**Product:** hydraulic clamshell bucket grab with rotator, for truck loader cranes

**Who needs it and why**
- Crane builders and truck body shops fit it to their cranes and sell the two together.
- Their drivers dig trenches, load gravel and soil, and lift single stones. Headroom under a folded or low boom is short.
- About 200 a year. Mid-priced: cost matters, but a grab that breaks on site costs more.

**Work**
- 310 litres heaped; rated load 2,000 kg.
- At least 11 kN closing force at the lips.
- Lips open at least 1,000 mm; cut at least 900 mm wide.
- Closes from fully open within 3 s.
- Turns without limit in both directions, at 20 turns a minute.
- Both halves move evenly, even when only one meets a stone.
- A burst hose must not let go of a gripped stone.

**Size and mass**
- Crane pin to lowest point of the lips: 1,300 mm at most.
- Overall width: 1,150 mm at most.
- Complete with everything below the crane pin: 380 kg at most.

**Fits to**
- Crane tip: fork with a 25 mm pin, taking an eye 72 mm wide, 101 mm over the ears.
- Hangs plumb by itself, free to at least 25 degrees each way about both horizontal axes.
- Crane oil: 210 bar, 25 l/min for the bucket. Two double-acting circuits, closed when the levers are released.
- Four quick couplings, ISO 7241-A size 10.
- No electric supply.

**Duty and surroundings**
- Outdoors all year, in mud, grit and water.
- 200,000 closings at full pressure.
- Greased with a hand gun. Worn joints must be replaceable in an ordinary workshop without cutting.

# The design

**What the loads are**

The rated load and the grab weigh about 2,330 kg, or 22.9 kN. I allow a factor of 1.5 for jerks, so everything from the beam upward must take 34 kN.

Closing is harder on the bucket itself. It recurs 200,000 times, and a stone in one corner can put all of it on one side.

**Where the cylinder goes**

A vertical cylinder above the pivots is the familiar layout. With a 261 mm stroke, plus piston, head and bottom, it is about 410 mm long when retracted. My carrier takes only 234 mm above the pivots. The extra height would pass the 1,300 mm limit, unless the cylinder reached down into the fill.

I lay it flat, between levers on the two shells. The pivots stand 208 mm apart, and each lever carries its pin at 114 mm radius. The pins are then 342 mm apart when shut and 80.5 mm apart at 70 degrees open. A cylinder with an eye at each end cannot retract to less than its own stroke. Mine therefore hangs by trunnions at its head, and the barrel stands out over one shell.

**Bore and lip force**

A 70 mm bore at 210 bar pushes 80.8 kN. It shuts the shells while extending, so the full piston area digs. The arm at the closed position is 92 mm: 80.8 × 92 / 516 = 14.4 kN at the lips, or 13 kN after a tenth for friction. A 63 mm bore would give 11.7 kN before friction and 10.5 kN after it, which is too little.

The lips meet with 6 mm of stroke left. That allows about 17 mm of wear on each lip (3 / 92 × 516), if the side cutters are ground back with it.

The barrel's thinnest wall is 3.96 mm, at its spigot: 21 × 35 / 3.96 = 186 MPa, about half of the 355 MPa at which S355 yields. The barrel screws into the head and is locked by a nut, so the valve can be set on top. The head's upper face slopes 15 degrees to pass under the beam.

**Keeping the halves even**

A crossed tie rod gives equal angles only near one position and drifts over 70 degrees. I cut toothed sectors on the cylinder levers instead. They have a pitch radius of 104 mm, module 12 and five teeth each, and there are two pairs.

If one shell is blocked, the teeth pass the other shell's whole moment: 80.8 × 114 / 104 = 88.6 kN. Should one pair carry it all, the root sees 6 × 88,600 × 20 / (31.75 × 22.3²) = 673 MPa. That calls for wear steel, which yields at about 1,200 MPa; fatigue at the notch of the root is still to be worked out. Module 8 would see about 1,000 MPa, too near yield.

Each shell has one lever with a tooth on the pivot line and one with a gap there. Both shells are then the same weldment, turned round.

**The shell**

A 114.3 × 12.7 mm tube joins the levers to the cheeks at the pivots. Each trunnion bearing loads it with 40.4 kN, 383 mm inboard of the pivot bearing: 15.5 kN m / 92,900 mm³ = 167 MPa. The lever saddles wrap 280 degrees, so their welds end away from the most stressed fibres. The weld toes are ground and peened.

Skin and sides are 4.76 mm wear steel. Softer plate would need more thickness, and each millimetre adds about 10 kg to the grab. The blade is 15.88 mm thick and the side cutters 25.4 mm. The cutters sit 0.5 mm back so that the blades meet first.

**Pivots that tolerate a bent tube**

Under full push the tube's ends slope about 0.0036 rad. Across a 28 mm plain bush that is 0.1 mm, more than the pin's 0.04 mm play, so the bush would bear on its edge. I use sealed spherical plain bearings, 40 mm at the pivots and 35 mm at the cylinder.

A through pin would have to cross the whole bucket. Short flanged pins go in from outside and come out with three screws. With the lips shut and evenly loaded, each pivot pin carries (80.8 + 14.4) / 2 = 47.6 kN, 16 mm from the end plate. Its 14 mm flange keeps it from tilting.

**The carrier**

The end plates tie the pivots together against the cylinder. The pin load acts 25.5 mm from the plate's middle, which adds 1.2 kN m of bending and stretches the inner edge of the arch. The plates are therefore quenched S690QL, 19.05 mm thick, with R40 in the arch and a 3 mm chamfer on that edge. I estimate 320 MPa there, still to be tested.

The beam is a 152.4 × 76.2 × 7.94 mm tube. At the hole for the rotator's sleeve, 22.9 kN × 875 / 4 over 33,000 mm³ gives 152 MPa, or 228 MPa with jerks, against a yield of 355 MPa.

**Rotator and link**

Making a vane motor with a rotary union for 200 grabs a year is not sensible, so I buy one. It takes 45 kN of pull against the 34 kN needed. At 200 cm³ a turn it gives 668 N m, or about 535 N m after friction. The loaded grab has roughly 390 kg m² of inertia, so it reaches 20 turns a minute in about 1.5 s. Restrictors in the ports hold that speed.

The link has two crossed 25 mm pins. Each turns in two pressed-in bushes, one pair in the link's tube and one in the rotator's lug. Without them a worn lug would mean a new rotator case. The rotator is ordered with its lug bored to 28 mm for them, which leaves 3,190 mm² beside the pin: 14 MPa at 45 kN. The bushes are only 20 mm long and sit far apart, so at 34 kN the lower pin is bent by 17.2 kN × 18.5 mm = 318 N m, or 211 MPa. Grease enters between them through a hole in the pin, which can triple the stress at its edge to 633 MPa. Both pins are therefore 42CrMo4, which yields at 750 MPa. One bent bar forms both legs, and two webs close them into a box against the rotator's torque.

**Oil**

Four hoses run in a spiral guard from the couplings to the rotator. Two leave below its union, are clamped on the beam, and loop with slack to the cylinder. A pilot-operated check valve sits directly on the cylinder bottom, so no hose lies between it and the locked oil.

**How it is made and put together**

At this volume, laser-cut plate, sawn tube and turned bar need no patterns or dies. Thick plates are milled where bearings, teeth or edges need it. Recesses, a tube flat and dowels locate the cheeks and levers in the welding fixture. Thick wear steel is preheated.

1. Stand the two shells in mesh.
2. Lower the cylinder between the levers and pin it.
3. Lower the carrier over the cheeks and fit the pivot pins.
4. Fit rotator, link and hoses, and stick on the warning signs (still to be drawn).

Service follows the same order backwards. All eight flanged pins and both link pins have grease nipples.

**Check against the brief**

- Capacity 310 l: met. Filled to the sloping side edges it holds about 300 l, and a crown averaging 10 mm gives the rest.
- Load 2,000 kg: to be tested with a proof load. Beam, rotator and link pins hold 34 kN by the sums above.
- Lip force 11 kN: met, 13 kN after friction.
- Opening: met, 1,107 mm. Cut: met, 990 mm.
- Closing time: met, 261 mm at 108 mm/s is 2.4 s.
- Endless turning at 20 turns a minute: met by the rotary union, with 200 cm³ × 20 = 4 l/min of oil.
- Even movement: met by the teeth; the blocked case is to be tested.
- Burst hose: met by the check valve.
- Height: met, 1,158 mm at the lowest point of the swing.
- Width: met, 1,032 mm over the screw guards and 680 mm between the crowns of the hose loops.
- Mass: met. The first estimate was 300 kg; the parts as drawn come to about 330 kg.
- Hanging free: met. The link swings 30 degrees on the side where the hose guard limits it and 60 on the other; the rotator tilts 60 each way.
- Crane pin, oil supply and couplings: met, with a 72 mm eye, a 25 mm pin of 101.7 mm grip over the 101 mm ears, the cylinder's sums at 210 bar and 25 l/min, and four size 10 plugs.
- No electric supply: met, nothing is electric.
- 200,000 closings: to be tested, first at the arch, the lever welds and the welds of the screw guards. My sums there take an even load; fatigue with a stone in one corner must be worked out before release.
- Grit and water: sealed bearings and paint; to be tested.
- Greasing: met, with a nipple on each of the eight flanged pins and the two link pins.
- Joint replacement without cutting: met for pins, bearings and link bushes; missed for the teeth, whose levers are welded on. Bolted-on teeth would find little room beside the tube, and a new lever cannot slide on past the welded cheeks, so I ask the buyer: may worn teeth be replaced with a pair of new shells, which unpin without cutting?
- Cost: not costed; pieces, welding and bought parts must be priced at 200 a year first.

**Trade-offs**

- The pivot screws stand 13 mm outside the blade at each end. Bare, they would rub first in a deep, narrow trench, and worn-off heads would free a pivot pin and drop a shell. A wear-steel guard round each pin stands out nearly 8 mm past them and rubs instead; it must be renewed before it wears down to the heads. It is open toward the other pivot, and welded only from the lowest point of the end plate's ear outward, clear of the arch.
- The end plates bend 13 degrees at a 56 mm inside radius, only 2.9 times their thickness. That is tight for wear steel, so they are S690QL, and it still needs a trial bend.
- Nothing damps the swing, and a loaded grab can knock someone down. Friction in the link light enough to let the empty grab hang plumb would hardly slow a full one, seven times as heavy, so people must keep out of its swing. A weatherproof sign on each end plate, above the bend, must say so, and a page in the manual must tell the driver to set the grab down before anyone comes near. That doesn't remove the hazard, which stays open: I ask the buyer whether the cranes have a swing brake at the tip, or the link must get one.

**Open points**

Not yet in the model that follows:
- Teeth that can be replaced without cutting: the buyer's answer on new shells is needed before release.
- A swing brake: it waits for the buyer too.
- The warning signs on the end plates.

design.py (build123d, millimetres) builds the pieces and their assembly, and ends with product, the parts list, where each made piece names the folder of its shop programs. Its other words: bodies: what moves as one, the first standing still; joins: how the copies of a body hold; joints: a tree, each at 0 in the pose drawn; flexible: thin and springy; stops: copies that meet at the end of a range; loops: pins that close a linkage; couples: gears, screws, belts and cables; cables: drawn only; order: each copy with the way it comes from, and how far; show: about six seconds of the product at work; stands: false if it is held, hung or bolted down; mounted: what a wall, door or bench holds; part_of: the larger machine; digs: goes into the ground; carries: the load of its use; yearly: how many are made in a year; spec: the ratings, loads, sizes and flows of such a product; drives: what moves each axis; tools: tool points with their payload. Part 1 of 2:

FILE: design.py
"""Hydraulic clamshell bucket with a horizontal cylinder, on an endless rotator and a pendulum link."""
from math import acos, cos, degrees, pi, radians, sin, tan

from build123d import *


def polar(r, angle, about=(0, 0)):
    return about[0] + r * cos(radians(angle)), about[1] + r * sin(radians(angle))


def stepped(*steps):
    """Points (r, z) of a turned contour. Each step: diameter, from, to, and the chamfers at its two ends (negative in a bore)."""
    points = []
    for d, z0, z1, c0, c1 in steps:
        points += [(d / 2 - c0, z0), (d / 2, z0 + abs(c0)), (d / 2, z1 - abs(c1)), (d / 2 - c1, z1)]
    return list(dict.fromkeys(points))


# ---- Main sizes
BAR = 210  # working pressure
PIVOT_X = 104
OPEN, OPEN_MOST = 38, 70  # degrees of each shell from shut
T_3_16, T_1_4, T_1_2, T_5_8, T_3_4, T_1, T_1_1_4, T_2 = 4.76, 6.35, 12.7, 15.88, 19.05, 25.4, 31.75, 50.8  # stock plate
END_PLAY, LEAD_IN = 1, 0.8
PORT_D, PORT_PITCH, PORT_THREAD, PORT_DRILL, STUD_L = 14, 1.5, 14.5, 17, 12  # oil ports ISO 9974 M14 x 1.5
GALLERY_D = 7

# ---- Shell, drawn shut about its pivot: x outward, then up
LIP = (0.2 - PIVOT_X, -516)
FLOOR_ANGLE = 10
SKIN_T, SKIN_W, SKIN_FLAT, SKIN_R, SKIN_SWEEP = T_3_16, 946, 215, 428, 57
FLOOR_T, FLOOR_END = T_1_4, 208  # a thicker strip behind the blade, butt welded to the skin
BLADE_T, BLADE_L, BLADE_W, BLADE_LAND, BEVEL = T_5_8, 990, 110, 2, 30
BLADE_BEVEL_W = (BLADE_T - BLADE_LAND) / tan(radians(BEVEL))
SIDE_T, SIDE_Y, SIDE_FROM = T_3_16, 467, 72
NOTCH_R = 67  # room for the end plate
CUTTER_T, CUTTER_W, CUTTER_LAND = T_1, 88, 6
CUTTER_BACK = 0.5  # so that the blades meet first
CUTTER_X, CUTTER_TOE = LIP[0] + CUTTER_W, polar(CUTTER_BACK / cos(radians(FLOOR_ANGLE + BEVEL)), FLOOR_ANGLE + BEVEL, LIP)
CUTTER_HEAD = [(CUTTER_X, -150), (25, -75), (25, -30), (-74, -30), (CUTTER_TOE[0], -85)]
GUSSET_T, GUSSET_TOP, GUSSET_EDGE = T_1_4, -53, [(CUTTER_X, -205), (-6, -205), (70, -72)]
GUSSET_RELIEF = 0.5  # it seats in the crook of the cutter, and stands clear of the cutter's head
STRIP_T, STRIP_W = T_3_16, 30
RIM_T, RIM_H, RIM_LEG, RIM_R, RIM_NOSE = T_1_2, 35, 402, 16, (50, 17)
RIM_TILT = 90 - FLOOR_ANGLE - SKIN_SWEEP
RIM_Y = SIDE_Y - SIDE_T / 2
TUBE_D, TUBE_WALL, TUBE_AT = 114.3, 12.7, (-10, -18)  # 167 MPa at the levers when the cylinder stalls
CHEEK_T, CHEEK_R, CHEEK_TAIL, TAIL_T = T_2, 67, [(-26, -175), (14, -175)], T_1  # thick, to keep the bearing seat away from the tube's weld
CHEEK_Y, CHEEK_CROWN, TAIL_FROM = SIDE_Y - SIDE_T, (-12, 213), TUBE_AT[1] - CHEEK_R
# Each end of the tube sits in a recess of its cheek and is clocked by a flat; a dowel stops and clocks each lever
RECESS_DEPTH, RECESS_PLAY, RECESS_CORNER, TUBE_FLAT, TUBE_FLAT_L, FLAT_PLAY, VENT_D = 3, 0.8, 7.5, 51, 3.5, 0.15, 6
DOWEL_D, DOWEL_L, DOWEL_DEPTH, DOWEL_PRESS, DOWEL_PLAY = 10, 18, 9, 0.02, 0.2
TUBE_L = 2 * (CHEEK_Y - CHEEK_T + RECESS_DEPTH)


def floor(along, above=0):
    """A point of the shell, along its floor from the lip, and above the skin's outer face. Blade and skin are flush inside."""
    return polar(above + BLADE_T - BLADE_LAND - SKIN_T, FLOOR_ANGLE + 90, polar(along, FLOOR_ANGLE, LIP))


def floor_at(x, above=0):
    return floor((x - floor(0, above)[0]) / cos(radians(FLOOR_ANGLE)), above)


SKIN_CENTRE, BLADE_AT = floor(SKIN_FLAT, SKIN_R), floor(0, SKIN_T - BLADE_T)
PIVOT_Z = -BLADE_AT[0] * sin(radians(OPEN)) - BLADE_AT[1] * cos(radians(OPEN))  # the lips touch the ground


def brim(inward):
    """A point of the shell's upper edge, measured from the skin's outer face."""
    return polar(SKIN_R - inward, -RIM_TILT, SKIN_CENTRE)


# ---- Flanged pins in sealed spherical plain bearings, which take up weld distortion and the bow of tubes and end plates
PIVOT_BEARING, TRUNNION_BEARING = (40, 62, 28, 22, 53), (35, 55, 25, 20, 47)  # ISO 12240-1 series E: bore, outside, widths of inner and outer ring, sphere
SEAT_PRESS, SEAT_SHOULDER, PIVOT_SUNK, POCKET_DEPTH = 0.03, 6, 2, 7
END_T, LEVER_T, SHIM_T, SHIM_D = T_3_4, T_1_1_4, 2, 50  # 0 to 4 mm of shims, chosen to centre the shells between the end plates
PIN_D, PIN_PLAY, PILOT_D, PILOT_PLAY, FLANGE_D = PIVOT_BEARING[0], 0.04, 52, 0.1, 100
FLANGE_T, ROOT_FILLET = 14, 3  # the flange keeps its pin from tilting, so it is thick and has a round root, which a chamfer of the bore clears
PIN_SCREW, PIN_SCREW_L, PIN_SCREW_HOLE, PIN_SCREWS = 12, 30, 13.5, [polar(38, a) for a in (90, 210, 330)]
LOCK_WASHER_T = 2.5
PIN_L, PIVOT_DEPTH = END_T + SHIM_T + PIVOT_BEARING[2] + 1, END_T + SHIM_T + PIVOT_BEARING[2] / 2
PIN = stepped((PIN_D - PIN_PLAY, -PIN_L, -END_T, 1.5, 0), (PILOT_D - PILOT_PLAY, -END_T, 0, 0.5, 0), (FLANGE_D, 0, FLANGE_T, 0.5, 1))
TRUNNION_D, TRUNNION_FLANGE_D, TRUNNION_SCREW, TRUNNION_SCREW_HOLE, TRUNNION_CORE, TRUNNION_THREAD = TRUNNION_BEARING[0], 75, 8, 9, 6.8, 21
TRUNNION_SCREWS = [polar(28, a) for a in (30, 150, 270)]
TRUNNION_L, TRUNNION_DEPTH = LEVER_T + END_PLAY + TRUNNION_BEARING[2], LEVER_T + END_PLAY + TRUNNION_BEARING[2] / 2
TRUNNION = stepped((TRUNNION_D - PIN_PLAY, -TRUNNION_L, 0, 1.5, 0), (TRUNNION_FLANGE_D, 0, FLANGE_T, 0.5, 1))
PIN_FILLET, NIPPLE_D, NIPPLE_THREAD, GREASE_D, GREASE_OVER = 0.8, 8, 8, 4, 4


def grinding_relief(d, shoulder, r):
    """After DIN 509 E, with room for a radius r at the shoulder."""
    return [(d / 2 + 0.4, shoulder - r - 4.7), (d / 2 - 0.4, shoulder - r - 1.7), (d / 2 - 0.4, shoulder)]


def seat(bearing, face, sunk=0):
    """A bearing's seat under a face, with a shoulder for the outer ring and a pocket for the inner ring and the pin."""
    outside, shoulder = bearing[1], face - sunk - bearing[3]
    return stepped((outside - 2 * SEAT_SHOULDER, shoulder - POCKET_DEPTH, shoulder, 0, 0), (outside - SEAT_PRESS, shoulder, face, 0, -LEAD_IN))


CHEEK_SEAT = seat(PIVOT_BEARING, CHEEK_T, PIVOT_SUNK)
PIN_RELIEF, TRUNNION_RELIEF = grinding_relief(PIN_D, -END_T, PIN_FILLET), grinding_relief(TRUNNION_D, 0, ROOT_FILLET)

# ---- Carrier, heights from the pivots; the end plates tie the pivots against the cylinder, so they are of quenched plate
END_GRADE = "S690QL"
END_R, END_ARCH, END_ARCH_R, END_LEAN, END_BEND_R = 62, -7, 40, 13, 56
END_KNEE, END_WAIST, END_TOP = (136, 60), (84, 79), (82, 172)  # half width and height; the last two from the bend
END_EAR = 124  # sweep of the round about each pivot, from its lowest point outward
ARCH_SWEEP = degrees(acos((END_ARCH_R - END_ARCH) / (END_R + END_ARCH_R)))
ARCH_CENTRE = polar(END_R + END_ARCH_R, 270 - ARCH_SWEEP, (PIVOT_X, 0))
ARCH_CHAMFER, ARCH_RUN_OUT = 3, 30  # every closing stretches the arch's inner edge, so the arch is milled and that edge is chamfered
SCREW_GUARD_T, SCREW_GUARD_R, SCREW_GUARD_FROM, SCREW_GUARD_SWEEP, SCREW_GUARD_BEVEL = T_1_1_4, (52, 60), 225, 235, 4  # stands out past the pivot screws; welded only from the ear's lowest point outward
END_Y = CHEEK_Y - PIVOT_SUNK + (PIVOT_BEARING[2] - PIVOT_BEARING[3]) / 2 + SHIM_T
BEAM_W, BEAM_H, BEAM_WALL, BEAM_R, BEAM_Z = 152.4, 76.2, 7.94, 16, 196
LEAN_FROM = polar(END_BEND_R, END_LEAN, (END_Y - END_BEND_R, END_KNEE[1]))
GROOVE_W, GROOVE_DEPTH, GROOVE_PLAY = 11.11, 2, 0.5  # each end of the beam sits in a groove of its end plate
BEAM_HALF = LEAN_FROM[0] - (BEAM_Z - LEAN_FROM[1]) * tan(radians(END_LEAN)) + GROOVE_DEPTH / cos(radians(END_LEAN))
GROOVE_AT = (BEAM_Z - LEAN_FROM[1]) / cos(radians(END_LEAN)) - GROOVE_DEPTH / 2 * tan(radians(END_LEAN))
GROOVE_SIZE = (BEAM_W + 2 * GROOVE_PLAY, BEAM_H / cos(radians(END_LEAN)) + GROOVE_DEPTH * tan(radians(END_LEAN)) + 2 * GROOVE_PLAY)
CLAMP_Y, CLAMP_SIZE, CLAMP_SCREW, CLAMP_SCREW_X = 125, (42, 30, 39), 6, 13  # hose clamps DIN 3015-1 on the beam
SHAFT_D, SLEEVE_D, SLEEVE_HOLE, SLEEVE_PROUD = 59, 87.9, 88, 6  # takes a standard 59 mm rotator shaft
SLEEVE = stepped((SLEEVE_D, -BEAM_H / 2, BEAM_H / 2 + SLEEVE_PROUD, 3, 0.5))
SLEEVE_BORE = stepped((SHAFT_D, -BEAM_H / 2, BEAM_H / 2 + SLEEVE_PROUD, 0, -1.5))

# ---- Levers with their toothed sectors
LEVER_R, LEVER_ANGLE, LEVER_BOSS_R = 114, 54, 38  # the cylinder keeps an arm of 92 mm when the lips meet
LEVER_EYE, LEVER_CROWN, LEVER_NAPE, NAPE_R = polar(LEVER_R, LEVER_ANGLE), (-22, 160), 78, 10
SADDLE_PLAY, HORN_R, HORN_DROP = 0.6, 70, 44  # the saddle wraps 280 degrees, so its welds run on past the tube's most stressed fibres
MODULE, PRESSURE_ANGLE, BACKLASH, SECTOR_TEETH = 12, 25, 0.8, 5  # milled flanks; one pair of sectors alone bears the cylinder if a shell is blocked
FLANK_FROM, ROOT_R = 96, 88  # round roots, with 4 mm of room for dirt
LEVER_HOLE, LEVER_HOLES = 8.5, [polar(66, 125), (50, 30)]  # for the screws that hold it while it is milled


def eye_span(opening):
    """Distance between the cylinder's pins."""
    return 2 * (PIVOT_X + polar(LEVER_R, LEVER_ANGLE + opening)[0])


# ---- Cylinder: z runs from the trunnions toward the rod eye, y is up
BORE, ROD_D, BARREL_D = 70, 40, 82.55
HEAD_W, HEAD_H, HEAD_BACK, HEAD_FRONT, HEAD_CORNER = 152.4, 101.6, -44, 40, 3
SLOPE_FROM, SLOPE = -14, 15  # the head's top falls toward the front, to pass under the beam
HEAD_SEAT = seat(TRUNNION_BEARING, HEAD_W / 2)
LEVER_Y = HEAD_W / 2 + (TRUNNION_BEARING[2] - TRUNNION_BEARING[3]) / 2 + END_PLAY
NOTCH_DEPTH = 12  # the lever slides on until the floor of its notch meets the dowel
DOWEL_Y = LEVER_Y + NOTCH_DEPTH - DOWEL_D / 2
BARREL_THREAD, FINE_PITCH, SPIGOT_D, THREAD_Z, CHAMBER_D, HEAD_FLOOR, GLAND_D = 82, 2, 78, -20, 73, 9, ROD_D + 0.3
HEAD_BORE = stepped((BARREL_THREAD, HEAD_BACK, THREAD_Z, -0.5, 0), (SPIGOT_D, THREAD_Z, 0, -0.8, 0), (CHAMBER_D, 0, HEAD_FLOOR, 0, 0), (GLAND_D, HEAD_FLOOR, HEAD_FRONT, -0.5, 0))
HEAD_RELIEF, HEAD_O_GROOVE = (82.4, THREAD_Z - 4, THREAD_Z), (82, -12, -8.6)
ROD_GUIDE, ROD_SEAL, WIPER, WIPER_MOUTH, WIPER_LIP = (43, 11.5, 21.2), (48, 23.7, 30), (48, 33, 38), 45.5, 3  # grooves to ISO 10766, 5597 and 6195 A
HEAD_PORT, CROSS_Z, CROSS_DEPTH = (-54, 36), 5, 70
SMALL_PLUG, SMALL_PLUG_L, SMALL_PLUG_THREAD = 8, 8, 10
PISTON_L, PISTON_NOSE, PISTON_SEAT, PISTON_SEAT_L, ROD_THREAD, STROKE_LEFT = 36, 6, 28, 12, 24, 6  # stroke left when the lips meet, for flex and wear
ROD_SHOULDER = round(eye_span(0)) + STROKE_LEFT - HEAD_FLOOR
PISTON = stepped((BORE - 0.4, -PISTON_L, -PISTON_NOSE, 0.5, 0.5), (54, -PISTON_NOSE, 0, 0, 0.5))
PISTON_BORE = stepped((ROD_THREAD, -PISTON_L, -PISTON_SEAT_L, 0, 0), (PISTON_SEAT, -PISTON_SEAT_L, 0, 0, -1))
PISTON_SEAL, PISTON_GUIDE = (59, -30.2, -26), (67, -21.7, -12)  # grooves to ISO 7425 and 10766
SPANNER_HOLES, SPANNER_D, SPANNER_DEPTH = [(-22, 0), (22, 0)], 6, 6
EYE_D, EYE_FLAT, EYE_SPOT, EYE_SPIGOT, EYE_SPIGOT_L, ROD_BEVEL = 73.025, 25, 56, 20, 10, 6
EYE = stepped((EYE_D, -HEAD_W / 2, HEAD_W / 2, 1, 1))
ROD_END = ROD_SHOULDER - EYE_FLAT
ROD = stepped((ROD_THREAD, 1 - PISTON_L, 1 - PISTON_SEAT_L, 1.5, 0), (PISTON_SEAT - 0.06, 1 - PISTON_SEAT_L, 0, 0.5, 0), (ROD_D, 0, ROD_END, 1.5, ROD_BEVEL), (EYE_SPIGOT - 0.2, ROD_END, ROD_END + EYE_SPIGOT_L, 0, 1))
ROD_RELIEF, ROD_O_GROOVE = (21, -3 - PISTON_SEAT_L, 1 - PISTON_SEAT_L), (24.8, -7.7, -5)
BOTTOM_FACE = eye_span(OPEN_MOST) - ROD_SHOULDER - PISTON_L
BOTTOM_SPIGOT, BOTTOM_L, BOTTOM_FLAT, BOTTOM_SPOT, VALVE_PORT_D, VALVE_PORT_Z = 6, 28, 37, 23, 16, -15
# The barrel is screwed home, backed off by less than a turn until the valve is on top, and locked by its nut; it is drawn half a turn back.
BARREL_START, BARREL_END = BOTTOM_FACE - BOTTOM_SPIGOT, -FINE_PITCH / 2
NUT_D, NUT_L, NUT_HOLE, NUT_HOLE_DEPTH = 100, 10, 6, 5  # holes for a pin spanner DIN 1810 B
NUT_HOLES = [((*polar(NUT_D / 2, a), -NUT_L / 2), (*polar(1, a), 0)) for a in range(0, 360, 60)]
NUT = stepped((NUT_D, -NUT_L, 0, 1, 0.5))
BARREL_RELIEF = (79, HEAD_BACK - NUT_L - 8, HEAD_BACK - NUT_L - 4)
ROOT_D, V_HALF = BORE + 1, 3.3  # a 60 degree V through the whole wall, welded onto the bottom's spigot as its backing: 54 MPa
BARREL = [(ROOT_D / 2, BARREL_START), *stepped((BARREL_D, BARREL_START + V_HALF, BARREL_RELIEF[1], 0, 0), (BARREL_THREAD, BARREL_RELIEF[1], THREAD_Z - 3, 0, 1.5), (SPIGOT_D - 0.08, THREAD_Z - 3, BARREL_END, 0, 1))]
BARREL_BORE = stepped((BORE, BARREL_START, BARREL_END, 0, -1))
BOTTOM = [*stepped((BARREL_D, -BOTTOM_L, -V_HALF, 3, 0)), (ROOT_D / 2, 0), *stepped((BORE - 0.2, 0, BOTTOM_SPIGOT, 0, 1))]
BOTTOM_WAY = (20, 23)  # diameter and depth of the oil way behind the piston
VALVE_SIZE, VALVE_NECK, VALVE_AHEAD, VALVE_FRONT_PORT = (80, 40, 56), 8, 12, (-28, 20)
VALVE_PORTS = [((side * VALVE_SIZE[0] / 2, VALVE_NECK + VALVE_SIZE[1] / 2, 0), (side, 0, 0)) for side in (-1, 1)] + [((*VALVE_FRONT_PORT, VALVE_AHEAD + VALVE_SIZE[2] / 2), (0, 0, 1))]
HOSE_LOOP = (-180, 340, 200)  # crown of the slack in the hoses to the valve, enough for wide bends with the shells shut
HOSE_D, HOSE_END_L, FERRULE_D, HEX_AF, HEX_H = 15, 40, 19, 19, 8  # compact two-wire hose DN 8, 350 bar
ELBOW_RISE, ELBOW_R, ELBOW_ANGLE, ELBOW_TAIL, ELBOW_FERRULE = 14, 16, 45, 50, 36
ELBOW_KNEE = polar(ELBOW_R, 180 - ELBOW_ANGLE, (ELBOW_R, ELBOW_RISE))
ELBOW_TIP = polar(ELBOW_TAIL, 90 - ELBOW_ANGLE, ELBOW_KNEE)
ELBOW_MOUTH = Location((ELBOW_TIP[0], 0, ELBOW_TIP[1]), (0, ELBOW_ANGLE, 0))

# ---- Rotator, a bought unit of the 4.5 tonne class; heights from the pivots
SWEPT = 200  # cm3 a turn
SHAFT_FOOT, CASE_Z, CASE_SEAMS, CASE_TOP, BOSS_TOP, TILT_Z, LUG_TOP = 160, 275, (305, 341), 365, 410, 442, 472
CASE_D, BOSS_D, BOSS_FLAT, COLLAR_D, JOURNAL_D, ROTOR_D, CASE_PLAY = 184, 104, 46, 74, 60, 110, 0.1
LUG_D, LUG_W, LUG_R = 84, 73, 24  # standard rotator lug, 73 wide for a 25 mm pin
COLLAR_Z, OUTLET_Z, OUTLET_FLAT = BEAM_Z + BEAM_H / 2 + SLEEVE_PROUD + 1, BEAM_Z + (BEAM_H + CLAMP_SIZE[2]) / 2, 33
CASE = stepped((CASE_D, CASE_Z, CASE_SEAMS[0], 3, 0.5), (CASE_D, *CASE_SEAMS, 0.5, 0.5), (CASE_D, CASE_SEAMS[1], CASE_TOP, 0.5, 1.5), (BOSS_D, CASE_TOP, BOSS_TOP, 0, 3), (LUG_D, BOSS_TOP, LUG_TOP, 0, 0))
CASE_BORE = stepped((JOURNAL_D, CASE_Z, CASE_SEAMS[0], 0, 0), (ROTOR_D, CASE_SEAMS[0], CASE_SEAMS[1] + CASE_PLAY, 0, 0))  # motor and bearings as one disc
SHAFT = stepped((SHAFT_D - 0.2, SHAFT_FOOT, COLLAR_Z, 2, 0), (COLLAR_D, COLLAR_Z, CASE_Z - CASE_PLAY, 0.5, 0), (JOURNAL_D - CASE_PLAY, CASE_Z - CASE_PLAY, CASE_SEAMS[0], 0, 0), (ROTOR_D - CASE_PLAY, *CASE_SEAMS, 0, 0))
CASE_SCREWS = [polar(82, a + off) for a in range(0, 360, 90) for off in (-26, 0, 26)]
MOTOR_PORTS, UNION_PORTS = [polar(68, a) for a in (225, 315)], [(-12, 378), (12, 395)]  # turn left and right; x and height of open and shut
CASE_PORTS = [((*at, CASE_TOP), (0, 0, 1)) for at in MOTOR_PORTS] + [((x, -BOSS_FLAT, z), (0, -1, 0)) for x, z in UNION_PORTS]
SHAFT_PORTS = [((0, side * OUTLET_FLAT, OUTLET_Z), (0, side, 0)) for side in (-1, 1)]

# ---- Pendulum link
LINK_L, STRAP_W, STRAP_T, STRAP_R, FORK_Y, CRANK_ANGLE, CRANK_Z = 188, 57.15, 12.7, 25.4, 44, 35, 28
CRANK_RUN = (FORK_Y - STRAP_R - 2 * STRAP_R * (1 - cos(radians(CRANK_ANGLE)))) / sin(radians(CRANK_ANGLE))
STRAP_NECK = LINK_L - CRANK_Z - 2 * STRAP_R * sin(radians(CRANK_ANGLE)) - CRANK_RUN * cos(radians(CRANK_ANGLE))
STRAP_BENDS = [(CRANK_ANGLE, CRANK_RUN), (-CRANK_ANGLE, STRAP_NECK), (180, STRAP_NECK), (-CRANK_ANGLE, CRANK_RUN), (CRANK_ANGLE, CRANK_Z + STRAP_W / 2)]  # each with the straight after it
SWING_Z = TILT_Z + LINK_L
WEB_T, WEB_X, WEB_FROM, WEB_TO = T_1_4, 22, 46, 176  # two webs close the legs into a box, which bears the rotator's torque, and cradle the tube against side pull
BOLT_D, BOLT_PLAY, BOLT_THREAD, BOLT_THREAD_L, BOLT_AF, BOLT_HEAD, WASHER_T = 25, 0.1, 20, 30, 31.75, 10, 3
LINK_GRIP, CROSS_GRIP = 2 * FORK_Y + STRAP_T + END_PLAY, BEAM_W + END_PLAY
LINER_D, LINER_L, LINER_PRESS = 28, 20, 0.08  # short and far apart, so that the pins bend less and grease enters between them
LINK_TUBE_D, LINK_TUBE_L = 2 * STRAP_R - STRAP_T, 72  # the crane's two ears fill the rest of the upper pin
LINK_TUBE = stepped((LINK_TUBE_D, -LINK_TUBE_L / 2, LINK_TUBE_L / 2, 0.5, 0.5))
LINK_TUBE_BORE = stepped((LINER_D, -LINK_TUBE_L / 2, LINK_TUBE_L / 2, -LEAD_IN, -LEAD_IN))
TAB_L, TAB_W, TAB_T, TAB_HOLE = 46, 26, T_1_4, 10
GUARD_D, GUARD_BORE, GUARD_PITCH, GUARD_START = 50, 42, 16, (-20, -216, 471)
GUARD_RISE, GUARD_LOW, GUARD_R, GUARD_TURN, GUARD_HIGH = 6, 222, 60, 146, 125
COUPLING_GAP, COUPLING_PITCH = 110, 28

BELOW, ABOVE = (Align.CENTER, Align.CENTER, Align.MAX), (Align.CENTER, Align.CENTER, Align.MIN)


# ---- Sketches that several pieces use
def half_section(contour):
    with BuildSketch(Plane.XZ, mode=Mode.PRIVATE) as section:
        Polygon((0, contour[0][1]), *contour, (0, contour[-1][1]), align=None)
    return section.sketch


def ring_section(groove, other_d):
    """Section of a groove (diameter, from, to), or of the ring in it, as far as another diameter."""
    d, z0, z1 = groove
    with BuildSketch(Plane.XZ, mode=Mode.PRIVATE) as section:
        with Locations(((d + other_d) / 4, (z0 + z1) / 2)):
            Rectangle(abs(d - other_d) / 2, z1 - z0)
    return section.sketch


def band(outer, inner, start_outer, start_inner):
    """A band that follows the skin, between two distances from its outer face."""
    with BuildSketch(mode=Mode.PRIVATE) as outline:
        with BuildLine():
            Polyline(floor(SKIN_FLAT, inner), start_inner, start_outer, floor(SKIN_FLAT, outer))
            for inward in (outer, inner):
                CenterArc(SKIN_CENTRE, SKIN_R - inward, FLOOR_ANGLE - 90, SKIN_SWEEP)
            Line(brim(outer), brim(inner))
        make_face()
    return outline.sketch


def leaning_face():
    """The end plate's inner face above its bend."""
    z, y = polar(END_BEND_R, END_LEAN, (-END_BEND_R, END_KNEE[1]))
    return Plane(Location((0, y, z), (-END_LEAN, 0, 0)))


def arch_line():
    """Half of the end plate's lower edge between its ears, from the middle, run out straight under the ear."""
    with BuildLine(mode=Mode.PRIVATE) as path:
        Line((0, END_ARCH), (ARCH_CENTRE[0], END_ARCH))
        CenterArc(ARCH_CENTRE, END_ARCH_R, 90, -ARCH_SWEEP)
        ear = CenterArc((PIVOT_X, 0), END_R, 270 - ARCH_SWEEP, ARCH_SWEEP)
        PolarLine(ear @ 1, ARCH_RUN_OUT, 0)
    return Wire(path.line.edges())


def beam_groove():
    with BuildSketch(mode=Mode.PRIVATE) as outline, Locations((0, GROOVE_AT)):
        RectangleRounded(*GROOVE_SIZE, BEAM_R)
        RectangleRounded(*[size - 2 * GROOVE_W for size in GROOVE_SIZE], BEAM_R - GROOVE_W, mode=Mode.SUBTRACT)
    return outline.sketch


def tube_recess():
    with BuildSketch(mode=Mode.PRIVATE) as outline:
        with Locations(TUBE_AT):
            Circle((TUBE_D + RECESS_PLAY) / 2)
            with Locations((0, TUBE_FLAT + FLAT_PLAY)):
                Rectangle(TUBE_D, TUBE_D, align=(Align.CENTER, Align.MIN), mode=Mode.SUBTRACT)
        fillet(outline.vertices().group_by(Axis.Y)[-1], RECESS_CORNER)
    return outline.sketch


def dowel_notch():
    with BuildSketch(mode=Mode.PRIVATE) as outline, Locations((TUBE_AT[0], TUBE_AT[1] + TUBE_D / 2)):
        SlotCenterToCenter(2 * (DOWEL_L - DOWEL_DEPTH), DOWEL_D + DOWEL_PLAY, rotation=90)
    return outline.sketch


def circles(part, d):
    return part.edges().filter_by(GeomType.CIRCLE).filter_by(lambda edge: abs(2 * edge.radius - d) < 0.001)


def port(at, outward, way_depth, d=PORT_D):
    """A tapped oil port with its gallery, cut in the piece that is being built."""
    with Locations(Plane(at, z_dir=outward)):
        for size, depth in ((d, PORT_THREAD), (d - PORT_PITCH, PORT_DRILL), (GALLERY_D, way_depth)):
            Cylinder(size / 2, depth, align=BELOW, mode=Mode.SUBTRACT)


# ---- Shell
def make_skin():
    with BuildPart() as skin:
        extrude(band(0, SKIN_T, floor(FLOOR_END), floor(FLOOR_END, SKIN_T)), SKIN_W / 2, both=True)
    return skin.part


def make_floor_strip():
    with BuildPart() as strip:
        with BuildSketch():
            Rectangle(SKIN_W, FLOOR_END - BLADE_W, align=(Align.CENTER, Align.MIN))
        extrude(amount=FLOOR_T)
    return strip.part


def make_blade():
    with BuildPart() as blade:
        with BuildSketch(Plane.YZ):
            Polygon((0, 0), (BLADE_W, 0), (BLADE_W, BLADE_T), (BLADE_BEVEL_W, BLADE_T), (0, BLADE_LAND), align=None)
        extrude(amount=BLADE_L / 2, both=True)
    return blade.part


def make_side_plate():
    toe = floor(SIDE_FROM, SKIN_T)
    with BuildPart() as plate:
        with BuildSketch():
            with BuildLine():
                Polyline(brim(SKIN_T), brim(SKIN_R), (toe[0], -NOTCH_R / 2), toe, floor(SKIN_FLAT, SKIN_T))
                CenterArc(SKIN_CENTRE, SKIN_R - SKIN_T, FLOOR_ANGLE - 90, SKIN_SWEEP)
            make_face()
            Circle(NOTCH_R, mode=Mode.SUBTRACT)
        extrude(amount=SIDE_T, dir=(0, 0, 1))
    return plate.part


def make_side_cutter():
    edge, bevel_w = CUTTER_TOE[0], (CUTTER_T - CUTTER_LAND) / tan(radians(BEVEL))
    with BuildPart() as cutter:
        with BuildSketch():
            Polygon(CUTTER_TOE, floor(BLADE_BEVEL_W, SKIN_T), floor_at(CUTTER_X, SKIN_T), *CUTTER_HEAD, align=None)
            Circle(NOTCH_R, mode=Mode.SUBTRACT)
        extrude(amount=CUTTER_T)
        with BuildSketch(Plane.XZ):
            Polygon((edge, CUTTER_LAND), (edge + bevel_w, CUTTER_T), (edge, CUTTER_T), align=None)
        extrude(amount=-LIP[1], mode=Mode.SUBTRACT)
    return cutter.part


def make_mirrored_side_cutter():
    other_hand = make_side_cutter()
    with BuildPart() as cutter:
        mirror(other_hand, Plane.YZ)
    return cutter.part


def make_edge_strip():
    with BuildPart() as strip:
        extrude(band(SKIN_T, SKIN_T + STRIP_W, floor_at(CUTTER_X, SKIN_T), floor_at(CUTTER_X, SKIN_T + STRIP_W)), STRIP_T, dir=(0, 0, 1))
    return strip.part


def make_gusset():
    crook, head = Vector(CUTTER_HEAD[0]), Vector(CUTTER_HEAD[1])
    corner = head + (head - crook) * GUSSET_RELIEF / (head - crook).X
    with BuildPart() as gusset:
        with BuildSketch():
            Polygon(*GUSSET_EDGE, (corner.X, GUSSET_TOP), corner, crook, align=None)
            Circle(NOTCH_R, mode=Mode.SUBTRACT)
        extrude(amount=GUSSET_T)
    return gusset.part


def make_rim():
    with BuildPart() as rim:
        with BuildSketch():
            for grow, mode in ((RIM_T / 2, Mode.ADD), (-RIM_T / 2, Mode.SUBTRACT)):
                with Locations((-RIM_LEG, 0)):
                    RectangleRounded(2 * (RIM_LEG + grow), 2 * (RIM_Y + grow), RIM_R + RIM_T / 2 + grow, mode=mode)
            split(bisect_by=Plane.YZ.offset(-RIM_LEG))
        extrude(amount=RIM_H)
        with BuildSketch(Plane.XZ):
            Polygon((-RIM_LEG, RIM_H - RIM_NOSE[1]), (RIM_NOSE[0] - RIM_LEG, RIM_H), (-RIM_LEG, RIM_H), align=None)
        extrude(amount=RIM_Y + RIM_T, both=True, mode=Mode.SUBTRACT)
    return rim.part


def make_cheek():
    """z runs from the inner face outward."""
    with BuildPart() as cheek:
        with BuildSketch():
            with BuildLine():
                crown = CenterArc(TUBE_AT, CHEEK_R, *CHEEK_CROWN)
                Polyline(crown @ 1, *CHEEK_TAIL, crown @ 0)
            make_face()
        extrude(amount=CHEEK_T, dir=(0, 0, 1))
        with Locations((0, TAIL_FROM)):
            Box(2 * CHEEK_R, 2 * CHEEK_R, CHEEK_T - TAIL_T, align=(Align.CENTER, Align.MAX, Align.MIN), mode=Mode.SUBTRACT)
        extrude(tube_recess(), RECESS_DEPTH, dir=(0, 0, 1), mode=Mode.SUBTRACT)
        revolve(half_section(CHEEK_SEAT), Axis.Z, mode=Mode.SUBTRACT)
        Hole(VENT_D / 2)
    return cheek.part


def make_mirrored_cheek():
    other_hand = make_cheek()
    with BuildPart() as cheek:
        mirror(other_hand, Plane.XY)
    return cheek.part


def make_torque_tube():
    with BuildPart() as tube:
        Cylinder(TUBE_D / 2, TUBE_L)
        Hole(TUBE_D / 2 - TUBE_WALL)
        with Locations(*[(0, TUBE_FLAT, side * TUBE_L / 2) for side in (-1, 1)]):
            Box(TUBE_D, TUBE_WALL, 2 * TUBE_FLAT_L, align=(Align.CENTER, Align.MIN, Align.CENTER), mode=Mode.SUBTRACT)
        with Locations(*[Plane((0, TUBE_D / 2, side * DOWEL_Y), z_dir=(0, 1, 0)) for side in (-1, 1)]):
            Hole((DOWEL_D - DOWEL_PRESS) / 2, DOWEL_DEPTH)
    return tube.part


def lever(first_tooth):
    """Cylinder lever with an involute sector; first_tooth counts pitches from the line of the pivots, and z runs from the inner face outward."""
    pitch, base_r, tip_r = degrees(pi * MODULE / PIVOT_X), PIVOT_X * cos(radians(PRESSURE_ANGLE)), PIVOT_X + MODULE

    def half_tooth(r):
        involute = lambda a: tan(a) - a
        return pitch / 4 + degrees(involute(radians(PRESSURE_ANGLE)) - involute(acos(base_r / r)) - BACKLASH / 4 / PIVOT_X)

    def flank(middle, side, r):
        return polar(r, middle + side * half_tooth(r))

    middles = [180 + (first_tooth - k) * pitch for k in range(SECTOR_TEETH)]
    horn_angle = degrees(acos(HORN_DROP / HORN_R))
    with BuildPart() as plate:
        with BuildSketch() as outline:
            with BuildLine():
                for middle in middles:
                    for side in (-1, 1):
                        for low, high in ((FLANK_FROM, PIVOT_X), (PIVOT_X, tip_r)):
                            ThreePointArc(*[flank(middle, side, r) for r in (low, (low + high) / 2, high)])
                    Line(flank(middle, -1, tip_r), flank(middle, 1, tip_r))
                for before, after in zip(middles, middles[1:]):
                    ThreePointArc(flank(before, -1, FLANK_FROM), polar(ROOT_R, (before + after) / 2), flank(after, 1, FLANK_FROM))
                heel, nape = [TangentArc(polar(ROOT_R, middle + side * pitch / 2), flank(middle, side, FLANK_FROM), tangent=polar(1, middle + side * (pitch / 2 - 90)))
                              for middle, side in ((middles[0], 1), (middles[-1], -1))]
                boss = CenterArc(LEVER_EYE, LEVER_BOSS_R, *LEVER_CROWN)
                horn = CenterArc(TUBE_AT, HORN_R, horn_angle - 90, 90 - horn_angle + LEVER_CROWN[0])
                Polyline(heel @ 0, polar(HORN_R, 270 - horn_angle, TUBE_AT), horn @ 0)
                Line(horn @ 1, boss @ 0)
                Polyline(boss @ 1, polar(ROOT_R, LEVER_NAPE), nape @ 0)
            make_face()
            fillet(outline.vertices().sort_by_distance(polar(ROOT_R, LEVER_NAPE))[0], NAPE_R)
            with Locations((TUBE_AT[0], TUBE_AT[1] - SADDLE_PLAY / 2)):  # it rests on the tube's crown
                Circle((TUBE_D + SADDLE_PLAY) / 2, mode=Mode.SUBTRACT)
        extrude(amount=LEVER_T, dir=(0, 0, 1))
        extrude(dowel_notch(), NOTCH_DEPTH, dir=(0, 0, 1), mode=Mode.SUBTRACT)
        with Locations(*LEVER_HOLES):
            Hole(LEVER_HOLE / 2)
        with Locations((*LEVER_EYE, LEVER_T)):
            Hole(TRUNNION_D / 2)
            with Locations(*TRUNNION_SCREWS):
                Hole(TRUNNION_SCREW / 2, TRUNNION_THREAD)
                Hole(TRUNNION_CORE / 2)
        chamfer(circles(plate, TRUNNION_D).group_by(Axis.Z)[-1], ROOT_FILLET)
    return plate.part


def make_tooth_lever():
    return lever(0)


def make_gap_lever():
    other_hand = lever(0.5)
    with BuildPart() as plate:
        mirror(other_hand, Plane.XY)
    return plate.part


def flanged_pin(contour, relief, fillets, screws, screw_hole, grease_depth):
    """fillets: diameter and radius of each inside corner."""
    with BuildPart() as pin:
        revolve(half_section(contour), Axis.Z)
        with BuildSketch(Plane.XZ):
            Polygon(*relief, (2 * relief[-1][0], relief[-1][1]), align=None)
        revolve(axis=Axis.Z, mode=Mode.SUBTRACT)
        for d, r in fillets:
            fillet(circles(pin, d).sort_by(Axis.Z)[-1], r)
        with Locations(*screws):
            Hole(screw_hole / 2)
        with Locations((0, 0, FLANGE_T)):
            Hole(NIPPLE_D / 2, NIPPLE_THREAD)
            Hole(GALLERY_D / 2, FLANGE_T + grease_depth + GREASE_OVER)
        with Locations(Plane((0, 0, -grease_depth), z_dir=(0, 1, 0))):
            Cylinder(GREASE_D / 2, PIN_D, align=ABOVE, mode=Mode.SUBTRACT)
    return pin.part


def make_flanged_pin():
    return flanged_pin(PIN, PIN_RELIEF, [(2 * PIN_RELIEF[-1][0], PIN_FILLET), (PILOT_D - PILOT_PLAY, ROOT_FILLET)], PIN_SCREWS, PIN_SCREW_HOLE, PIVOT_DEPTH)


def make_trunnion_pin():
    return flanged_pin(TRUNNION, TRUNNION_RELIEF, [(2 * TRUNNION_RELIEF[-1][0], ROOT_FILLET)], TRUNNION_SCREWS, TRUNNION_SCREW_HOLE, TRUNNION_DEPTH)


# ---- Carrier
def make_end_plate():
    knee_x, knee_y = END_KNEE
    bend_axis = Axis((0, knee_y, -END_BEND_R), (-1, 0, 0))
    leaning, pivots = leaning_face(), [(-PIVOT_X, 0), (PIVOT_X, 0)]
    with BuildPart() as plate:
        with BuildSketch():
            with BuildLine():
                arch = CenterArc(ARCH_CENTRE, END_ARCH_R, 90, -ARCH_SWEEP)
                ear = CenterArc(pivots[1], END_R, 270 - ARCH_SWEEP, ARCH_SWEEP + END_EAR)
                Polyline(ear @ 1, END_KNEE, (0, knee_y), (0, END_ARCH), arch @ 0)
            make_face()
            mirror(about=Plane.YZ)
        extrude(amount=END_T, dir=(0, 0, 1))
        with BuildSketch(Plane.YZ), Locations((END_ARCH, 0)):
            RegularPolygon(ARCH_CHAMFER, 4)
        broken_edge = sweep(path=arch_line(), mode=Mode.SUBTRACT)
        mirror(broken_edge, Plane.YZ, mode=Mode.SUBTRACT)
        revolve(plate.faces().sort_by(Axis.Y)[-1], bend_axis, END_LEAN)  # the edges cross the bend square
        with BuildSketch(leaning):
            flank = [(knee_x, 0), END_WAIST, END_TOP]
            Polygon(*flank, *[(-x, up) for x, up in flank[::-1]], align=None)
        extrude(amount=END_T)
        extrude(leaning * beam_groove(), GROOVE_DEPTH, dir=leaning.z_dir, mode=Mode.SUBTRACT)
        with Locations(*pivots):
            Hole(PILOT_D / 2)
            with Locations(*PIN_SCREWS):
                Hole(PIN_SCREW / 2)
        chamfer(circles(plate, PILOT_D).group_by(Axis.Z)[-1], ROOT_FILLET)
    return plate.part


def make_screw_guard():
    """Bevelled on both faces, so that one piece serves both hands."""
    with BuildPart() as guard:
        with BuildSketch():
            with BuildLine():
                arcs = [CenterArc((0, 0), r, SCREW_GUARD_FROM, SCREW_GUARD_SWEEP) for r in SCREW_GUARD_R]
                for end in (0, 1):
                    Line(arcs[0] @ end, arcs[1] @ end)
            make_face()
        extrude(amount=SCREW_GUARD_T, dir=(0, 0, 1))
        chamfer(circles(guard, 2 * SCREW_GUARD_R[1]), SCREW_GUARD_BEVEL)
    return guard.part


def make_beam():
    with BuildPart() as beam:
        with BuildSketch(Plane.YZ):
            RectangleRounded(BEAM_W, BEAM_H, BEAM_R)
            RectangleRounded(BEAM_W - 2 * BEAM_WALL, BEAM_H - 2 * BEAM_WALL, BEAM_R - BEAM_WALL, mode=Mode.SUBTRACT)
        extrude(amount=END_Y, both=True)
        out, up = polar(1, END_LEAN)
        for side in (-1, 1):
            split(bisect_by=Plane((side * BEAM_HALF, 0, 0), z_dir=(side * out, 0, up)), keep=Keep.BOTTOM)
        Hole(SLEEVE_HOLE / 2)
        with Locations((0, 0, BEAM_H / 2)), GridLocations(2 * CLAMP_Y, 2 * CLAMP_SCREW_X, 2, 2):
            Hole(CLAMP_SCREW / 2, BEAM_WALL)
        with Locations(Plane.XZ):
            Hole(BOLT_D / 2)
    return beam.part


def make_shaft_sleeve():
    with BuildPart() as sleeve:
        revolve(half_section(SLEEVE), Axis.Z)
        revolve(half_section(SLEEVE_BORE), Axis.Z, mode=Mode.SUBTRACT)
        with Locations(Plane.YZ):
            Hole(BOLT_D / 2)
    return sleeve.part


# ---- Cylinder
def make_cylinder_head():
    with BuildPart() as head:
        with BuildSketch(Plane.XY.offset(HEAD_BACK)):
            RectangleRounded(HEAD_W, HEAD_H, HEAD_CORNER)
        extrude(amount=HEAD_FRONT - HEAD_BACK)
        split(bisect_by=Plane((0, HEAD_H / 2, SLOPE_FROM), z_dir=(0, *polar(1, SLOPE))), keep=Keep.BOTTOM)
        trunnion_seat = revolve(Rot(0, 90, 0) * half_section(HEAD_SEAT), Axis.X, mode=Mode.SUBTRACT)
        mirror(trunnion_seat, Plane.YZ, mode=Mode.SUBTRACT)
        revolve(half_section(HEAD_BORE), Axis.Z, mode=Mode.SUBTRACT)
        for groove in (HEAD_RELIEF, HEAD_O_GROOVE, ROD_GUIDE, ROD_SEAL, WIPER, (WIPER_MOUTH, WIPER[2], HEAD_FRONT)):
            revolve(ring_section(groove, ROD_D), Axis.Z, mode=Mode.SUBTRACT)
        port((*HEAD_PORT, HEAD_BACK), (0, 0, -1), HEAD_FLOOR - HEAD_BACK)
        with Locations(Plane((-HEAD_W / 2, HEAD_PORT[1], CROSS_Z), z_dir=(-1, 0, 0))):
            Hole(SMALL_PLUG / 2, SMALL_PLUG_THREAD)
            Hole(GALLERY_D / 2, CROSS_DEPTH)
    return head.part


def make_barrel():
    with BuildPart() as barrel:
        revolve(half_section(BARREL), Axis.Z)
        revolve(half_section(BARREL_BORE), Axis.Z, mode=Mode.SUBTRACT)
        revolve(ring_section(BARREL_RELIEF, BARREL_D), Axis.Z, mode=Mode.SUBTRACT)
    return barrel.part


def make_barrel_nut():
    with BuildPart() as nut:
        revolve(half_section(NUT), Axis.Z)
        Hole(BARREL_THREAD / 2)
        with Locations(*[Plane(at, z_dir=out) for at, out in NUT_HOLES]):
            Hole(NUT_HOLE / 2, NUT_HOLE_DEPTH)
    return nut.part


def make_cylinder_bottom():
    with BuildPart() as bottom:
        revolve(half_section(BOTTOM), Axis.Z)
        with Locations((0, 0, BOTTOM_SPIGOT)):
            Hole(BOTTOM_WAY[0] / 2, BOTTOM_WAY[1])
        with Locations(Plane((0, BOTTOM_FLAT, VALVE_PORT_Z), z_dir=(0, 1, 0))):
            Cylinder(BOTTOM_SPOT / 2, VALVE_NECK, align=ABOVE, mode=Mode.SUBTRACT)
        port((0, BOTTOM_FLAT, VALVE_PORT_Z), (0, 1, 0), BOTTOM_FLAT, VALVE_PORT_D)
    return bottom.part


def make_piston():
    with BuildPart() as piston:
        revolve(half_section(PISTON), Axis.Z)
        revolve(half_section(PISTON_BORE), Axis.Z, mode=Mode.SUBTRACT)
        for groove in (PISTON_SEAL, PISTON_GUIDE):
            revolve(ring_section(groove, BORE), Axis.Z, mode=Mode.SUBTRACT)
        with Locations(*[(*at, -PISTON_L) for at in SPANNER_HOLES]):
            Hole(SPANNER_D / 2, SPANNER_DEPTH)
    return piston.part


def make_piston_rod():
    with BuildPart() as rod:
        revolve(half_section(ROD), Axis.Z)
        for groove in (ROD_RELIEF, ROD_O_GROOVE):
            revolve(ring_section(groove, PISTON_SEAT), Axis.Z, mode=Mode.SUBTRACT)
    return rod.part


def make_rod_eye():
    with BuildPart() as eye:
        revolve(half_section(EYE), Axis.Z)
        eye_seat = revolve(half_section(HEAD_SEAT), Axis.Z, mode=Mode.SUBTRACT)
        mirror(eye_seat, Plane.XY, mode=Mode.SUBTRACT)
        with Locations(Plane.YZ.offset(EYE_FLAT)):
            Box(EYE_D, EYE_SPOT, EYE_D, align=ABOVE, mode=Mode.SUBTRACT)
            Hole(EYE_SPIGOT / 2, EYE_SPIGOT_L + 1)
    return eye.part


# ---- Link
def make_link_strap():
    with BuildPart() as strap:
        with BuildLine(Plane.YZ) as path:
            run = Line((FORK_Y, -STRAP_W / 2), (FORK_Y, CRANK_Z))
            for turn, length in STRAP_BENDS:
                bend = JernArc(run @ 1, run % 1, STRAP_R, turn)
                run = Line(bend @ 1, bend @ 1 + (bend % 1) * length)
        with BuildSketch(Plane.XY.offset(-STRAP_W / 2)), Locations((0, FORK_Y)):
            Rectangle(STRAP_W, STRAP_T)
        sweep(path=path.line)
        with BuildSketch(Plane.XZ):
            Rectangle(2 * STRAP_W, STRAP_W, align=(Align.CENTER, Align.MAX))
            Circle(STRAP_W / 2, mode=Mode.SUBTRACT)
        extrude(amount=LINK_GRIP, both=True, mode=Mode.SUBTRACT)
        with Locations(Plane.XZ):
            Hole(BOLT_D / 2)
    return strap.part


def make_link_web():
    bend_centre, bend_r = (2 * STRAP_R, LINK_L - STRAP_NECK), STRAP_R + STRAP_T / 2
    with BuildPart() as web:
        with BuildSketch():
            with BuildLine():
                bend = CenterArc(bend_centre, bend_r, 180, CRANK_ANGLE)
                foot = bend @ 1 + (bend % 1) * ((bend @ 1).Y - WEB_FROM) / cos(radians(CRANK_ANGLE))
                Polyline(bend @ 1, foot, (0, WEB_FROM), (0, WEB_TO), ((bend @ 0).X, WEB_TO), bend @ 0)
            make_face()
            mirror(about=Plane.YZ)
            with Locations((0, LINK_L)):
                Circle(LINK_TUBE_D / 2, mode=Mode.SUBTRACT)
        extrude(amount=WEB_T, dir=(0, 0, 1))
    return web.part


def make_link_tube():
    with BuildPart() as tube:
        revolve(half_section(LINK_TUBE), Axis.Z)
        revolve(half_section(LINK_TUBE_BORE), Axis.Z, mode=Mode.SUBTRACT)
    return tube.part


def make_lashing_lug():
    with BuildPart() as lug:
        with BuildSketch() as outline:
            Rectangle(TAB_L, TAB_W, align=(Align.MIN, Align.CENTER))
            fillet(outline.vertices().group_by(Axis.X)[-1], TAB_W / 3)
        extrude(amount=TAB_T)
        with Locations((TAB_L - TAB_W / 2, 0)):
            Hole(TAB_HOLE / 2)
    return lug.part


def bolt_contour(grip):
    return stepped((BOLT_THREAD, -grip - BOLT_THREAD_L, -grip, 2, 0), (BOLT_D - BOLT_PLAY, -grip, 0, 0.5, 0))


def bolt_relief(grip):
    return BOLT_THREAD - 3.4, -grip - 5, -grip - 2


def shoulder_bolt(grip):
    """The washer seats on the shoulder, so the nut (60 N m) cannot squeeze the fork."""
    with BuildPart() as bolt:
        revolve(half_section(bolt_contour(grip)), Axis.Z)
        revolve(ring_section(bolt_relief(grip), BOLT_THREAD), Axis.Z, mode=Mode.SUBTRACT)
        with BuildSketch():
            RegularPolygon(BOLT_AF / 2, 6, major_radius=False)
        extrude(amount=BOLT_HEAD)
    return bolt.part


def make_link_pin():
    """Drilled from its threaded end, which is clear of the hoses, to the gap between the bushes."""
    blank = shoulder_bolt(LINK_GRIP)
    with BuildPart() as pin:
        add(blank)
        with Locations((0, 0, -LINK_GRIP - BOLT_THREAD_L)):
            Cylinder(NIPPLE_D / 2, NIPPLE_THREAD, align=ABOVE, mode=Mode.SUBTRACT)
            Cylinder(GALLERY_D / 2, BOLT_THREAD_L + LINK_GRIP / 2 + GREASE_OVER, align=ABOVE, mode=Mode.SUBTRACT)
        with Locations(Plane((0, 0, -LINK_GRIP / 2), z_dir=(0, 1, 0))):
            Cylinder(GREASE_D / 2, BOLT_D, align=ABOVE, mode=Mode.SUBTRACT)
    return pin.part


def make_cross_pin():
    return shoulder_bolt(CROSS_GRIP)


# ---- Bought parts
def ring(groove, other_d, side_play=0):
    d, z0, z1 = groove
    with BuildPart() as part:
        revolve(ring_section((d, z0 + side_play, z1 - side_play), other_d), Axis.Z)
    return part.part


def guide_ring(groove, other_d):
    d, z0, z1 = groove
    with BuildPart() as part:
        revolve(ring_section((d, z0 + 0.1, z1 - 0.1), other_d), Axis.Z, 355)
    return part.part


def o_ring(bore, cord):
    with BuildPart() as part:
        Torus((bore + cord) / 2, cord / 2)
    return part.part


def hexagon(af, z=0):
    with BuildSketch(Plane.XY.offset(z), mode=Mode.PRIVATE) as outline:
        RegularPolygon(af / 2, 6, major_radius=False)
    return outline.sketch


def crowned(af, height):
    """The turned blank whose chamfers break a hexagon's corners."""
    return half_section(stepped((1.2 * af, 0, height, 0.1 * af, 0.1 * af)))


def make_flange_screw():
    with BuildPart() as screw:
        extrude(hexagon(18), 7.5)
        revolve(crowned(17.9, 7.5), Axis.Z, mode=Mode.INTERSECT)
        Cylinder(PIN_SCREW / 2, PIN_SCREW_L, align=BELOW)
    return screw.part


def cap_screw(d, length, head_d, key):
    with BuildPart() as screw:
        revolve(half_section(stepped((d, -length, 0, 0.6, 0), (head_d, 0, d, 0, 0.6))), Axis.Z)
        extrude(hexagon(key, d), -0.55 * d, mode=Mode.SUBTRACT)
    return screw.part


def make_lock_nut():
    with BuildPart() as nut:
        extrude(hexagon(30), 18)
        revolve(crowned(29.9, 18), Axis.Z, mode=Mode.INTERSECT)
        revolve(half_section(stepped((28, 18, 24, 0, 2))), Axis.Z)
        Hole(BOLT_THREAD / 2)
    return nut.part


def make_dowel():
    with BuildPart() as dowel:
        revolve(half_section(stepped((DOWEL_D, 0, DOWEL_L, 1, 1))), Axis.Z)
    return dowel.part


def plug(d, length):
    with BuildPart() as part:
        Cylinder(d / 2, length, align=BELOW)
        extrude(hexagon(d / 2), -length / 2, mode=Mode.SUBTRACT)
    return part.part


def inner_ring(bearing):
    bore, _, width, _, sphere = bearing
    with BuildPart() as part:
        Sphere(sphere / 2)
        Cylinder(sphere, width, mode=Mode.INTERSECT)
        Hole(bore / 2)
        chamfer(circles(part, bore), 0.6)
    return part.part


def outer_ring(bearing):
    _, outside, _, width, sphere = bearing
    with BuildPart() as part:
        revolve(half_section(stepped((outside, -width / 2, width / 2, 1, 1))), Axis.Z)
        Sphere(sphere / 2 + 0.05, mode=Mode.SUBTRACT)
    return part.part


def make_wiper():
    d, z0, z1 = WIPER
    heel, tip = ROD_D / 2 + 0.5, HEAD_FRONT + WIPER_LIP
    with BuildPart() as wiper:
        with BuildSketch(Plane.XZ):
            Polygon((heel, z0 + 0.1), (d / 2, z0 + 0.1), (d / 2, z1 - 0.1), (WIPER_MOUTH / 2 - 0.2, z1 - 0.1), (WIPER_MOUTH / 2 - 0.2, HEAD_FRONT), (heel, tip), (ROD_D / 2 - 0.3, tip), (heel, z1), align=None)
        revolve(axis=Axis.Z)
    return wiper.part


def make_rotator_case():
    screw_head = cap_screw(10, 1, 16, 8)
    with BuildPart() as case:
        revolve(half_section(CASE), Axis.Z)
        fillet(circles(case, LUG_D).sort_by(Axis.Z)[-1], LUG_R)
        with Locations(*[(0, side * (LUG_W + LUG_D) / 2, BOSS_TOP) for side in (-1, 1)], (0, -BOSS_FLAT - LUG_D / 2, CASE_TOP)):
            Box(BOSS_D, LUG_D, LUG_TOP - CASE_TOP, align=ABOVE, mode=Mode.SUBTRACT)
        with Locations(Plane((0, 0, TILT_Z), z_dir=(0, 1, 0))):
            Hole(LINER_D / 2)
        chamfer(circles(case, LINER_D), LEAD_IN)
        revolve(half_section(CASE_BORE), Axis.Z, mode=Mode.SUBTRACT)
        with Locations(*[(*at, CASE_TOP) for at in CASE_SCREWS]):
            add(screw_head)
        for at, outward in CASE_PORTS:
            port(at, outward, PORT_DRILL)
    return case.part


def make_rotator_shaft():
    with BuildPart() as shaft:
        revolve(half_section(SHAFT), Axis.Z)
        for at, outward in SHAFT_PORTS:
            with Locations(Plane(at, z_dir=outward)):
                Box(COLLAR_D, COLLAR_D, HEX_H, align=ABOVE, mode=Mode.SUBTRACT)
            port(at, outward, PORT_DRILL)
        with Locations(Plane((0, 0, BEAM_Z), z_dir=(1, 0, 0))):
            Hole(BOLT_D / 2)
    return shaft.part


def make_hose_clamp():
    with BuildPart() as clamp:  # both halves with their plates, drawn as one
        Box(*CLAMP_SIZE)
        fillet(clamp.edges().filter_by(Axis.Z), 5)
        with Locations(Plane.XZ):
            Hole(HOSE_D / 2)
        with GridLocations(2 * CLAMP_SCREW_X, 0, 2, 1):
            Hole(CLAMP_SCREW / 2 + 0.3)
    return clamp.part


def make_grease_nipple():
    with BuildPart() as nipple:
        revolve(half_section(stepped((NIPPLE_D, -5.5, 0, 0.5, 0), (4.5, 0, 6, 0, 0), (6.5, 6, 10, 1, 1.5))), Axis.Z)
        extrude(hexagon(11), 4)
    return nipple.part


def make_hose_end():
    with BuildPart() as end:
        revolve(half_section(stepped((PORT_D, -STUD_L, HEX_H + 3, 0.8, 0), (FERRULE_D, HEX_H + 3, HOSE_END_L, 1, 1))), Axis.Z)
        extrude(hexagon(HEX_AF), HEX_H)
        Hole(GALLERY_D / 2)
    return end.part

def make_angled_hose_end():
    with BuildPart() as end:
        with BuildLine(Plane.XZ) as path:
            Line((0, -STUD_L), (0, ELBOW_RISE))
            CenterArc((ELBOW_R, ELBOW_RISE), ELBOW_R, 180, -ELBOW_ANGLE)
            Line(ELBOW_KNEE, ELBOW_TIP)
        with BuildSketch(Plane.XY.offset(-STUD_L)):
            Circle(5.5)
        sweep(path=path.line)
        Cylinder(PORT_D / 2, STUD_L, align=BELOW)
        extrude(hexagon(HEX_AF), HEX_H)
        with Locations(ELBOW_MOUTH):
            Cylinder(FERRULE_D / 2, ELBOW_FERRULE, align=BELOW)
        with BuildSketch(Plane.XY.offset(-STUD_L)):
            Circle(GALLERY_D / 2)
        sweep(path=path.line, mode=Mode.SUBTRACT)
    return end.part


def make_quick_coupling():
    with BuildPart() as coupling:  # plug half to ISO 7241-A, size 10, swaged on the hose
        revolve(half_section(stepped((FERRULE_D, 0, 36, 1, 1), (PORT_D, 36, 62, 0, 0), (19, 62, 72, 0, 1), (15, 72, 76, 0, 0), (17.3, 76, 92, 1, 1.5))), Axis.Z)
        extrude(hexagon(22, 42), 20)
        Hole(GALLERY_D / 2)
    return coupling.part


def make_check_valve():
    w, h, l = VALVE_SIZE
    with BuildPart() as valve:
        with Locations((0, VALVE_NECK + h / 2, VALVE_AHEAD)):
            Box(w, h, l)
        chamfer(valve.edges(), 1)
        with Locations(Plane((0, 0, 0), z_dir=(0, 1, 0))):
            Cylinder(11, VALVE_NECK, align=ABOVE)
            Cylinder(VALVE_PORT_D / 2, STUD_L, align=BELOW)
            Hole(GALLERY_D / 2, VALVE_NECK + h / 2)
        for at, outward in VALVE_PORTS:
            port(at, outward, PORT_DRILL)
    return valve.part


def guard_path():
    with BuildLine(Plane.YZ.offset(GUARD_START[0]), mode=Mode.PRIVATE) as path:
        low = PolarLine(GUARD_START[1:], GUARD_LOW, 180 - GUARD_RISE)
        bend = JernArc(low @ 1, low % 1, GUARD_R, -GUARD_TURN)
        Line(bend @ 1, bend @ 1 + (bend % 1) * GUARD_HIGH)
    return Wire(path.line.edges())


def make_hose_guard():
    path = guard_path()
    turns = round(path.length / GUARD_PITCH)
    with BuildPart() as guard:
        with BuildSketch(Plane(path @ 0, x_dir=(1, 0, 0), z_dir=path % 0)):
            Circle(GUARD_D / 2)
            Circle(GUARD_BORE / 2, mode=Mode.SUBTRACT)
        sweep(path=path)
        with Locations(*[Plane(path @ (k / turns), x_dir=(-1, 0, 0), z_dir=path % (k / turns)) for k in range(1, turns)]):
            Torus(GUARD_D / 2 + 0.5, 2, mode=Mode.SUBTRACT)  # the spiral's gap as rings
    return guard.part


# ---- Places
GRAB = Pos(0, 0, PIVOT_Z)
HALVES = [GRAB, GRAB * Rot(0, 0, 180)]
SHELLS = [half * Pos(PIVOT_X, 0, 0) * Rot(0, -OPEN, 0) for half in HALVES]  # right, left
SPAN = eye_span(OPEN)
CYLINDER = GRAB * Location(Plane((-SPAN / 2, 0, polar(LEVER_R, LEVER_ANGLE + OPEN)[1]), x_dir=(0, 1, 0), z_dir=(1, 0, 0)))
RAM = CYLINDER * Pos(0, 0, SPAN - ROD_SHOULDER)
VALVE = CYLINDER * Pos(0, BOTTOM_FLAT, BARREL_START + VALVE_PORT_Z)
LINK = GRAB * Pos(0, 0, TILT_Z)


def facing(at, outward, x_dir=None):
    return Location(Plane(at, x_dir=x_dir, z_dir=outward))


def upright(y, at=(0, 0)):
    """Stands a plate across the pivot line; its thickness runs from y toward the viewer."""
    return Pos(at[0], y, at[1]) * Rot(90, 0, 0)


def both_sides(inner_y, thickness):
    return [shell * upright(y) for shell in SHELLS for y in (-inner_y, inner_y + thickness)]


def outward(y, at=(0, 0)):
    """The two ends of a pin's line, front then back, each with its z pointing out."""
    return [upright(-y, at), upright(y, at) * Rot(0, 180, 0)]


def on_floor(along, thickness):
    """Lays a plate on a shell's floor, flush with the skin inside."""
    x, z = floor(along, SKIN_T - thickness)
    return [shell * Pos(x, 0, z) * Rot(0, -FLOOR_ANGLE, -90) for shell in SHELLS]


PINS = [half * end for half in HALVES for end in outward(END_Y + END_T, (PIVOT_X, 0))]
TRUNNIONS = [shell * end for shell in SHELLS for end in outward(LEVER_Y + LEVER_T, LEVER_EYE)]  # in the rod eye, in the cylinder head
PIVOT_RINGS, TRUNNION_RINGS = [pin * Pos(0, 0, -PIVOT_DEPTH) for pin in PINS], [pin * Pos(0, 0, -TRUNNION_DEPTH) for pin in TRUNNIONS]
BOLTS = [GRAB * facing((LINK_GRIP / 2, 0, SWING_Z), (1, 0, 0)), LINK * upright(-LINK_GRIP / 2), GRAB * facing((CROSS_GRIP / 2, 0, BEAM_Z), (1, 0, 0))]
WASHERS = [bolt * Pos(0, 0, -grip) * Rot(180, 0, 0) for bolt, grip in zip(BOLTS, (LINK_GRIP, LINK_GRIP, CROSS_GRIP))]
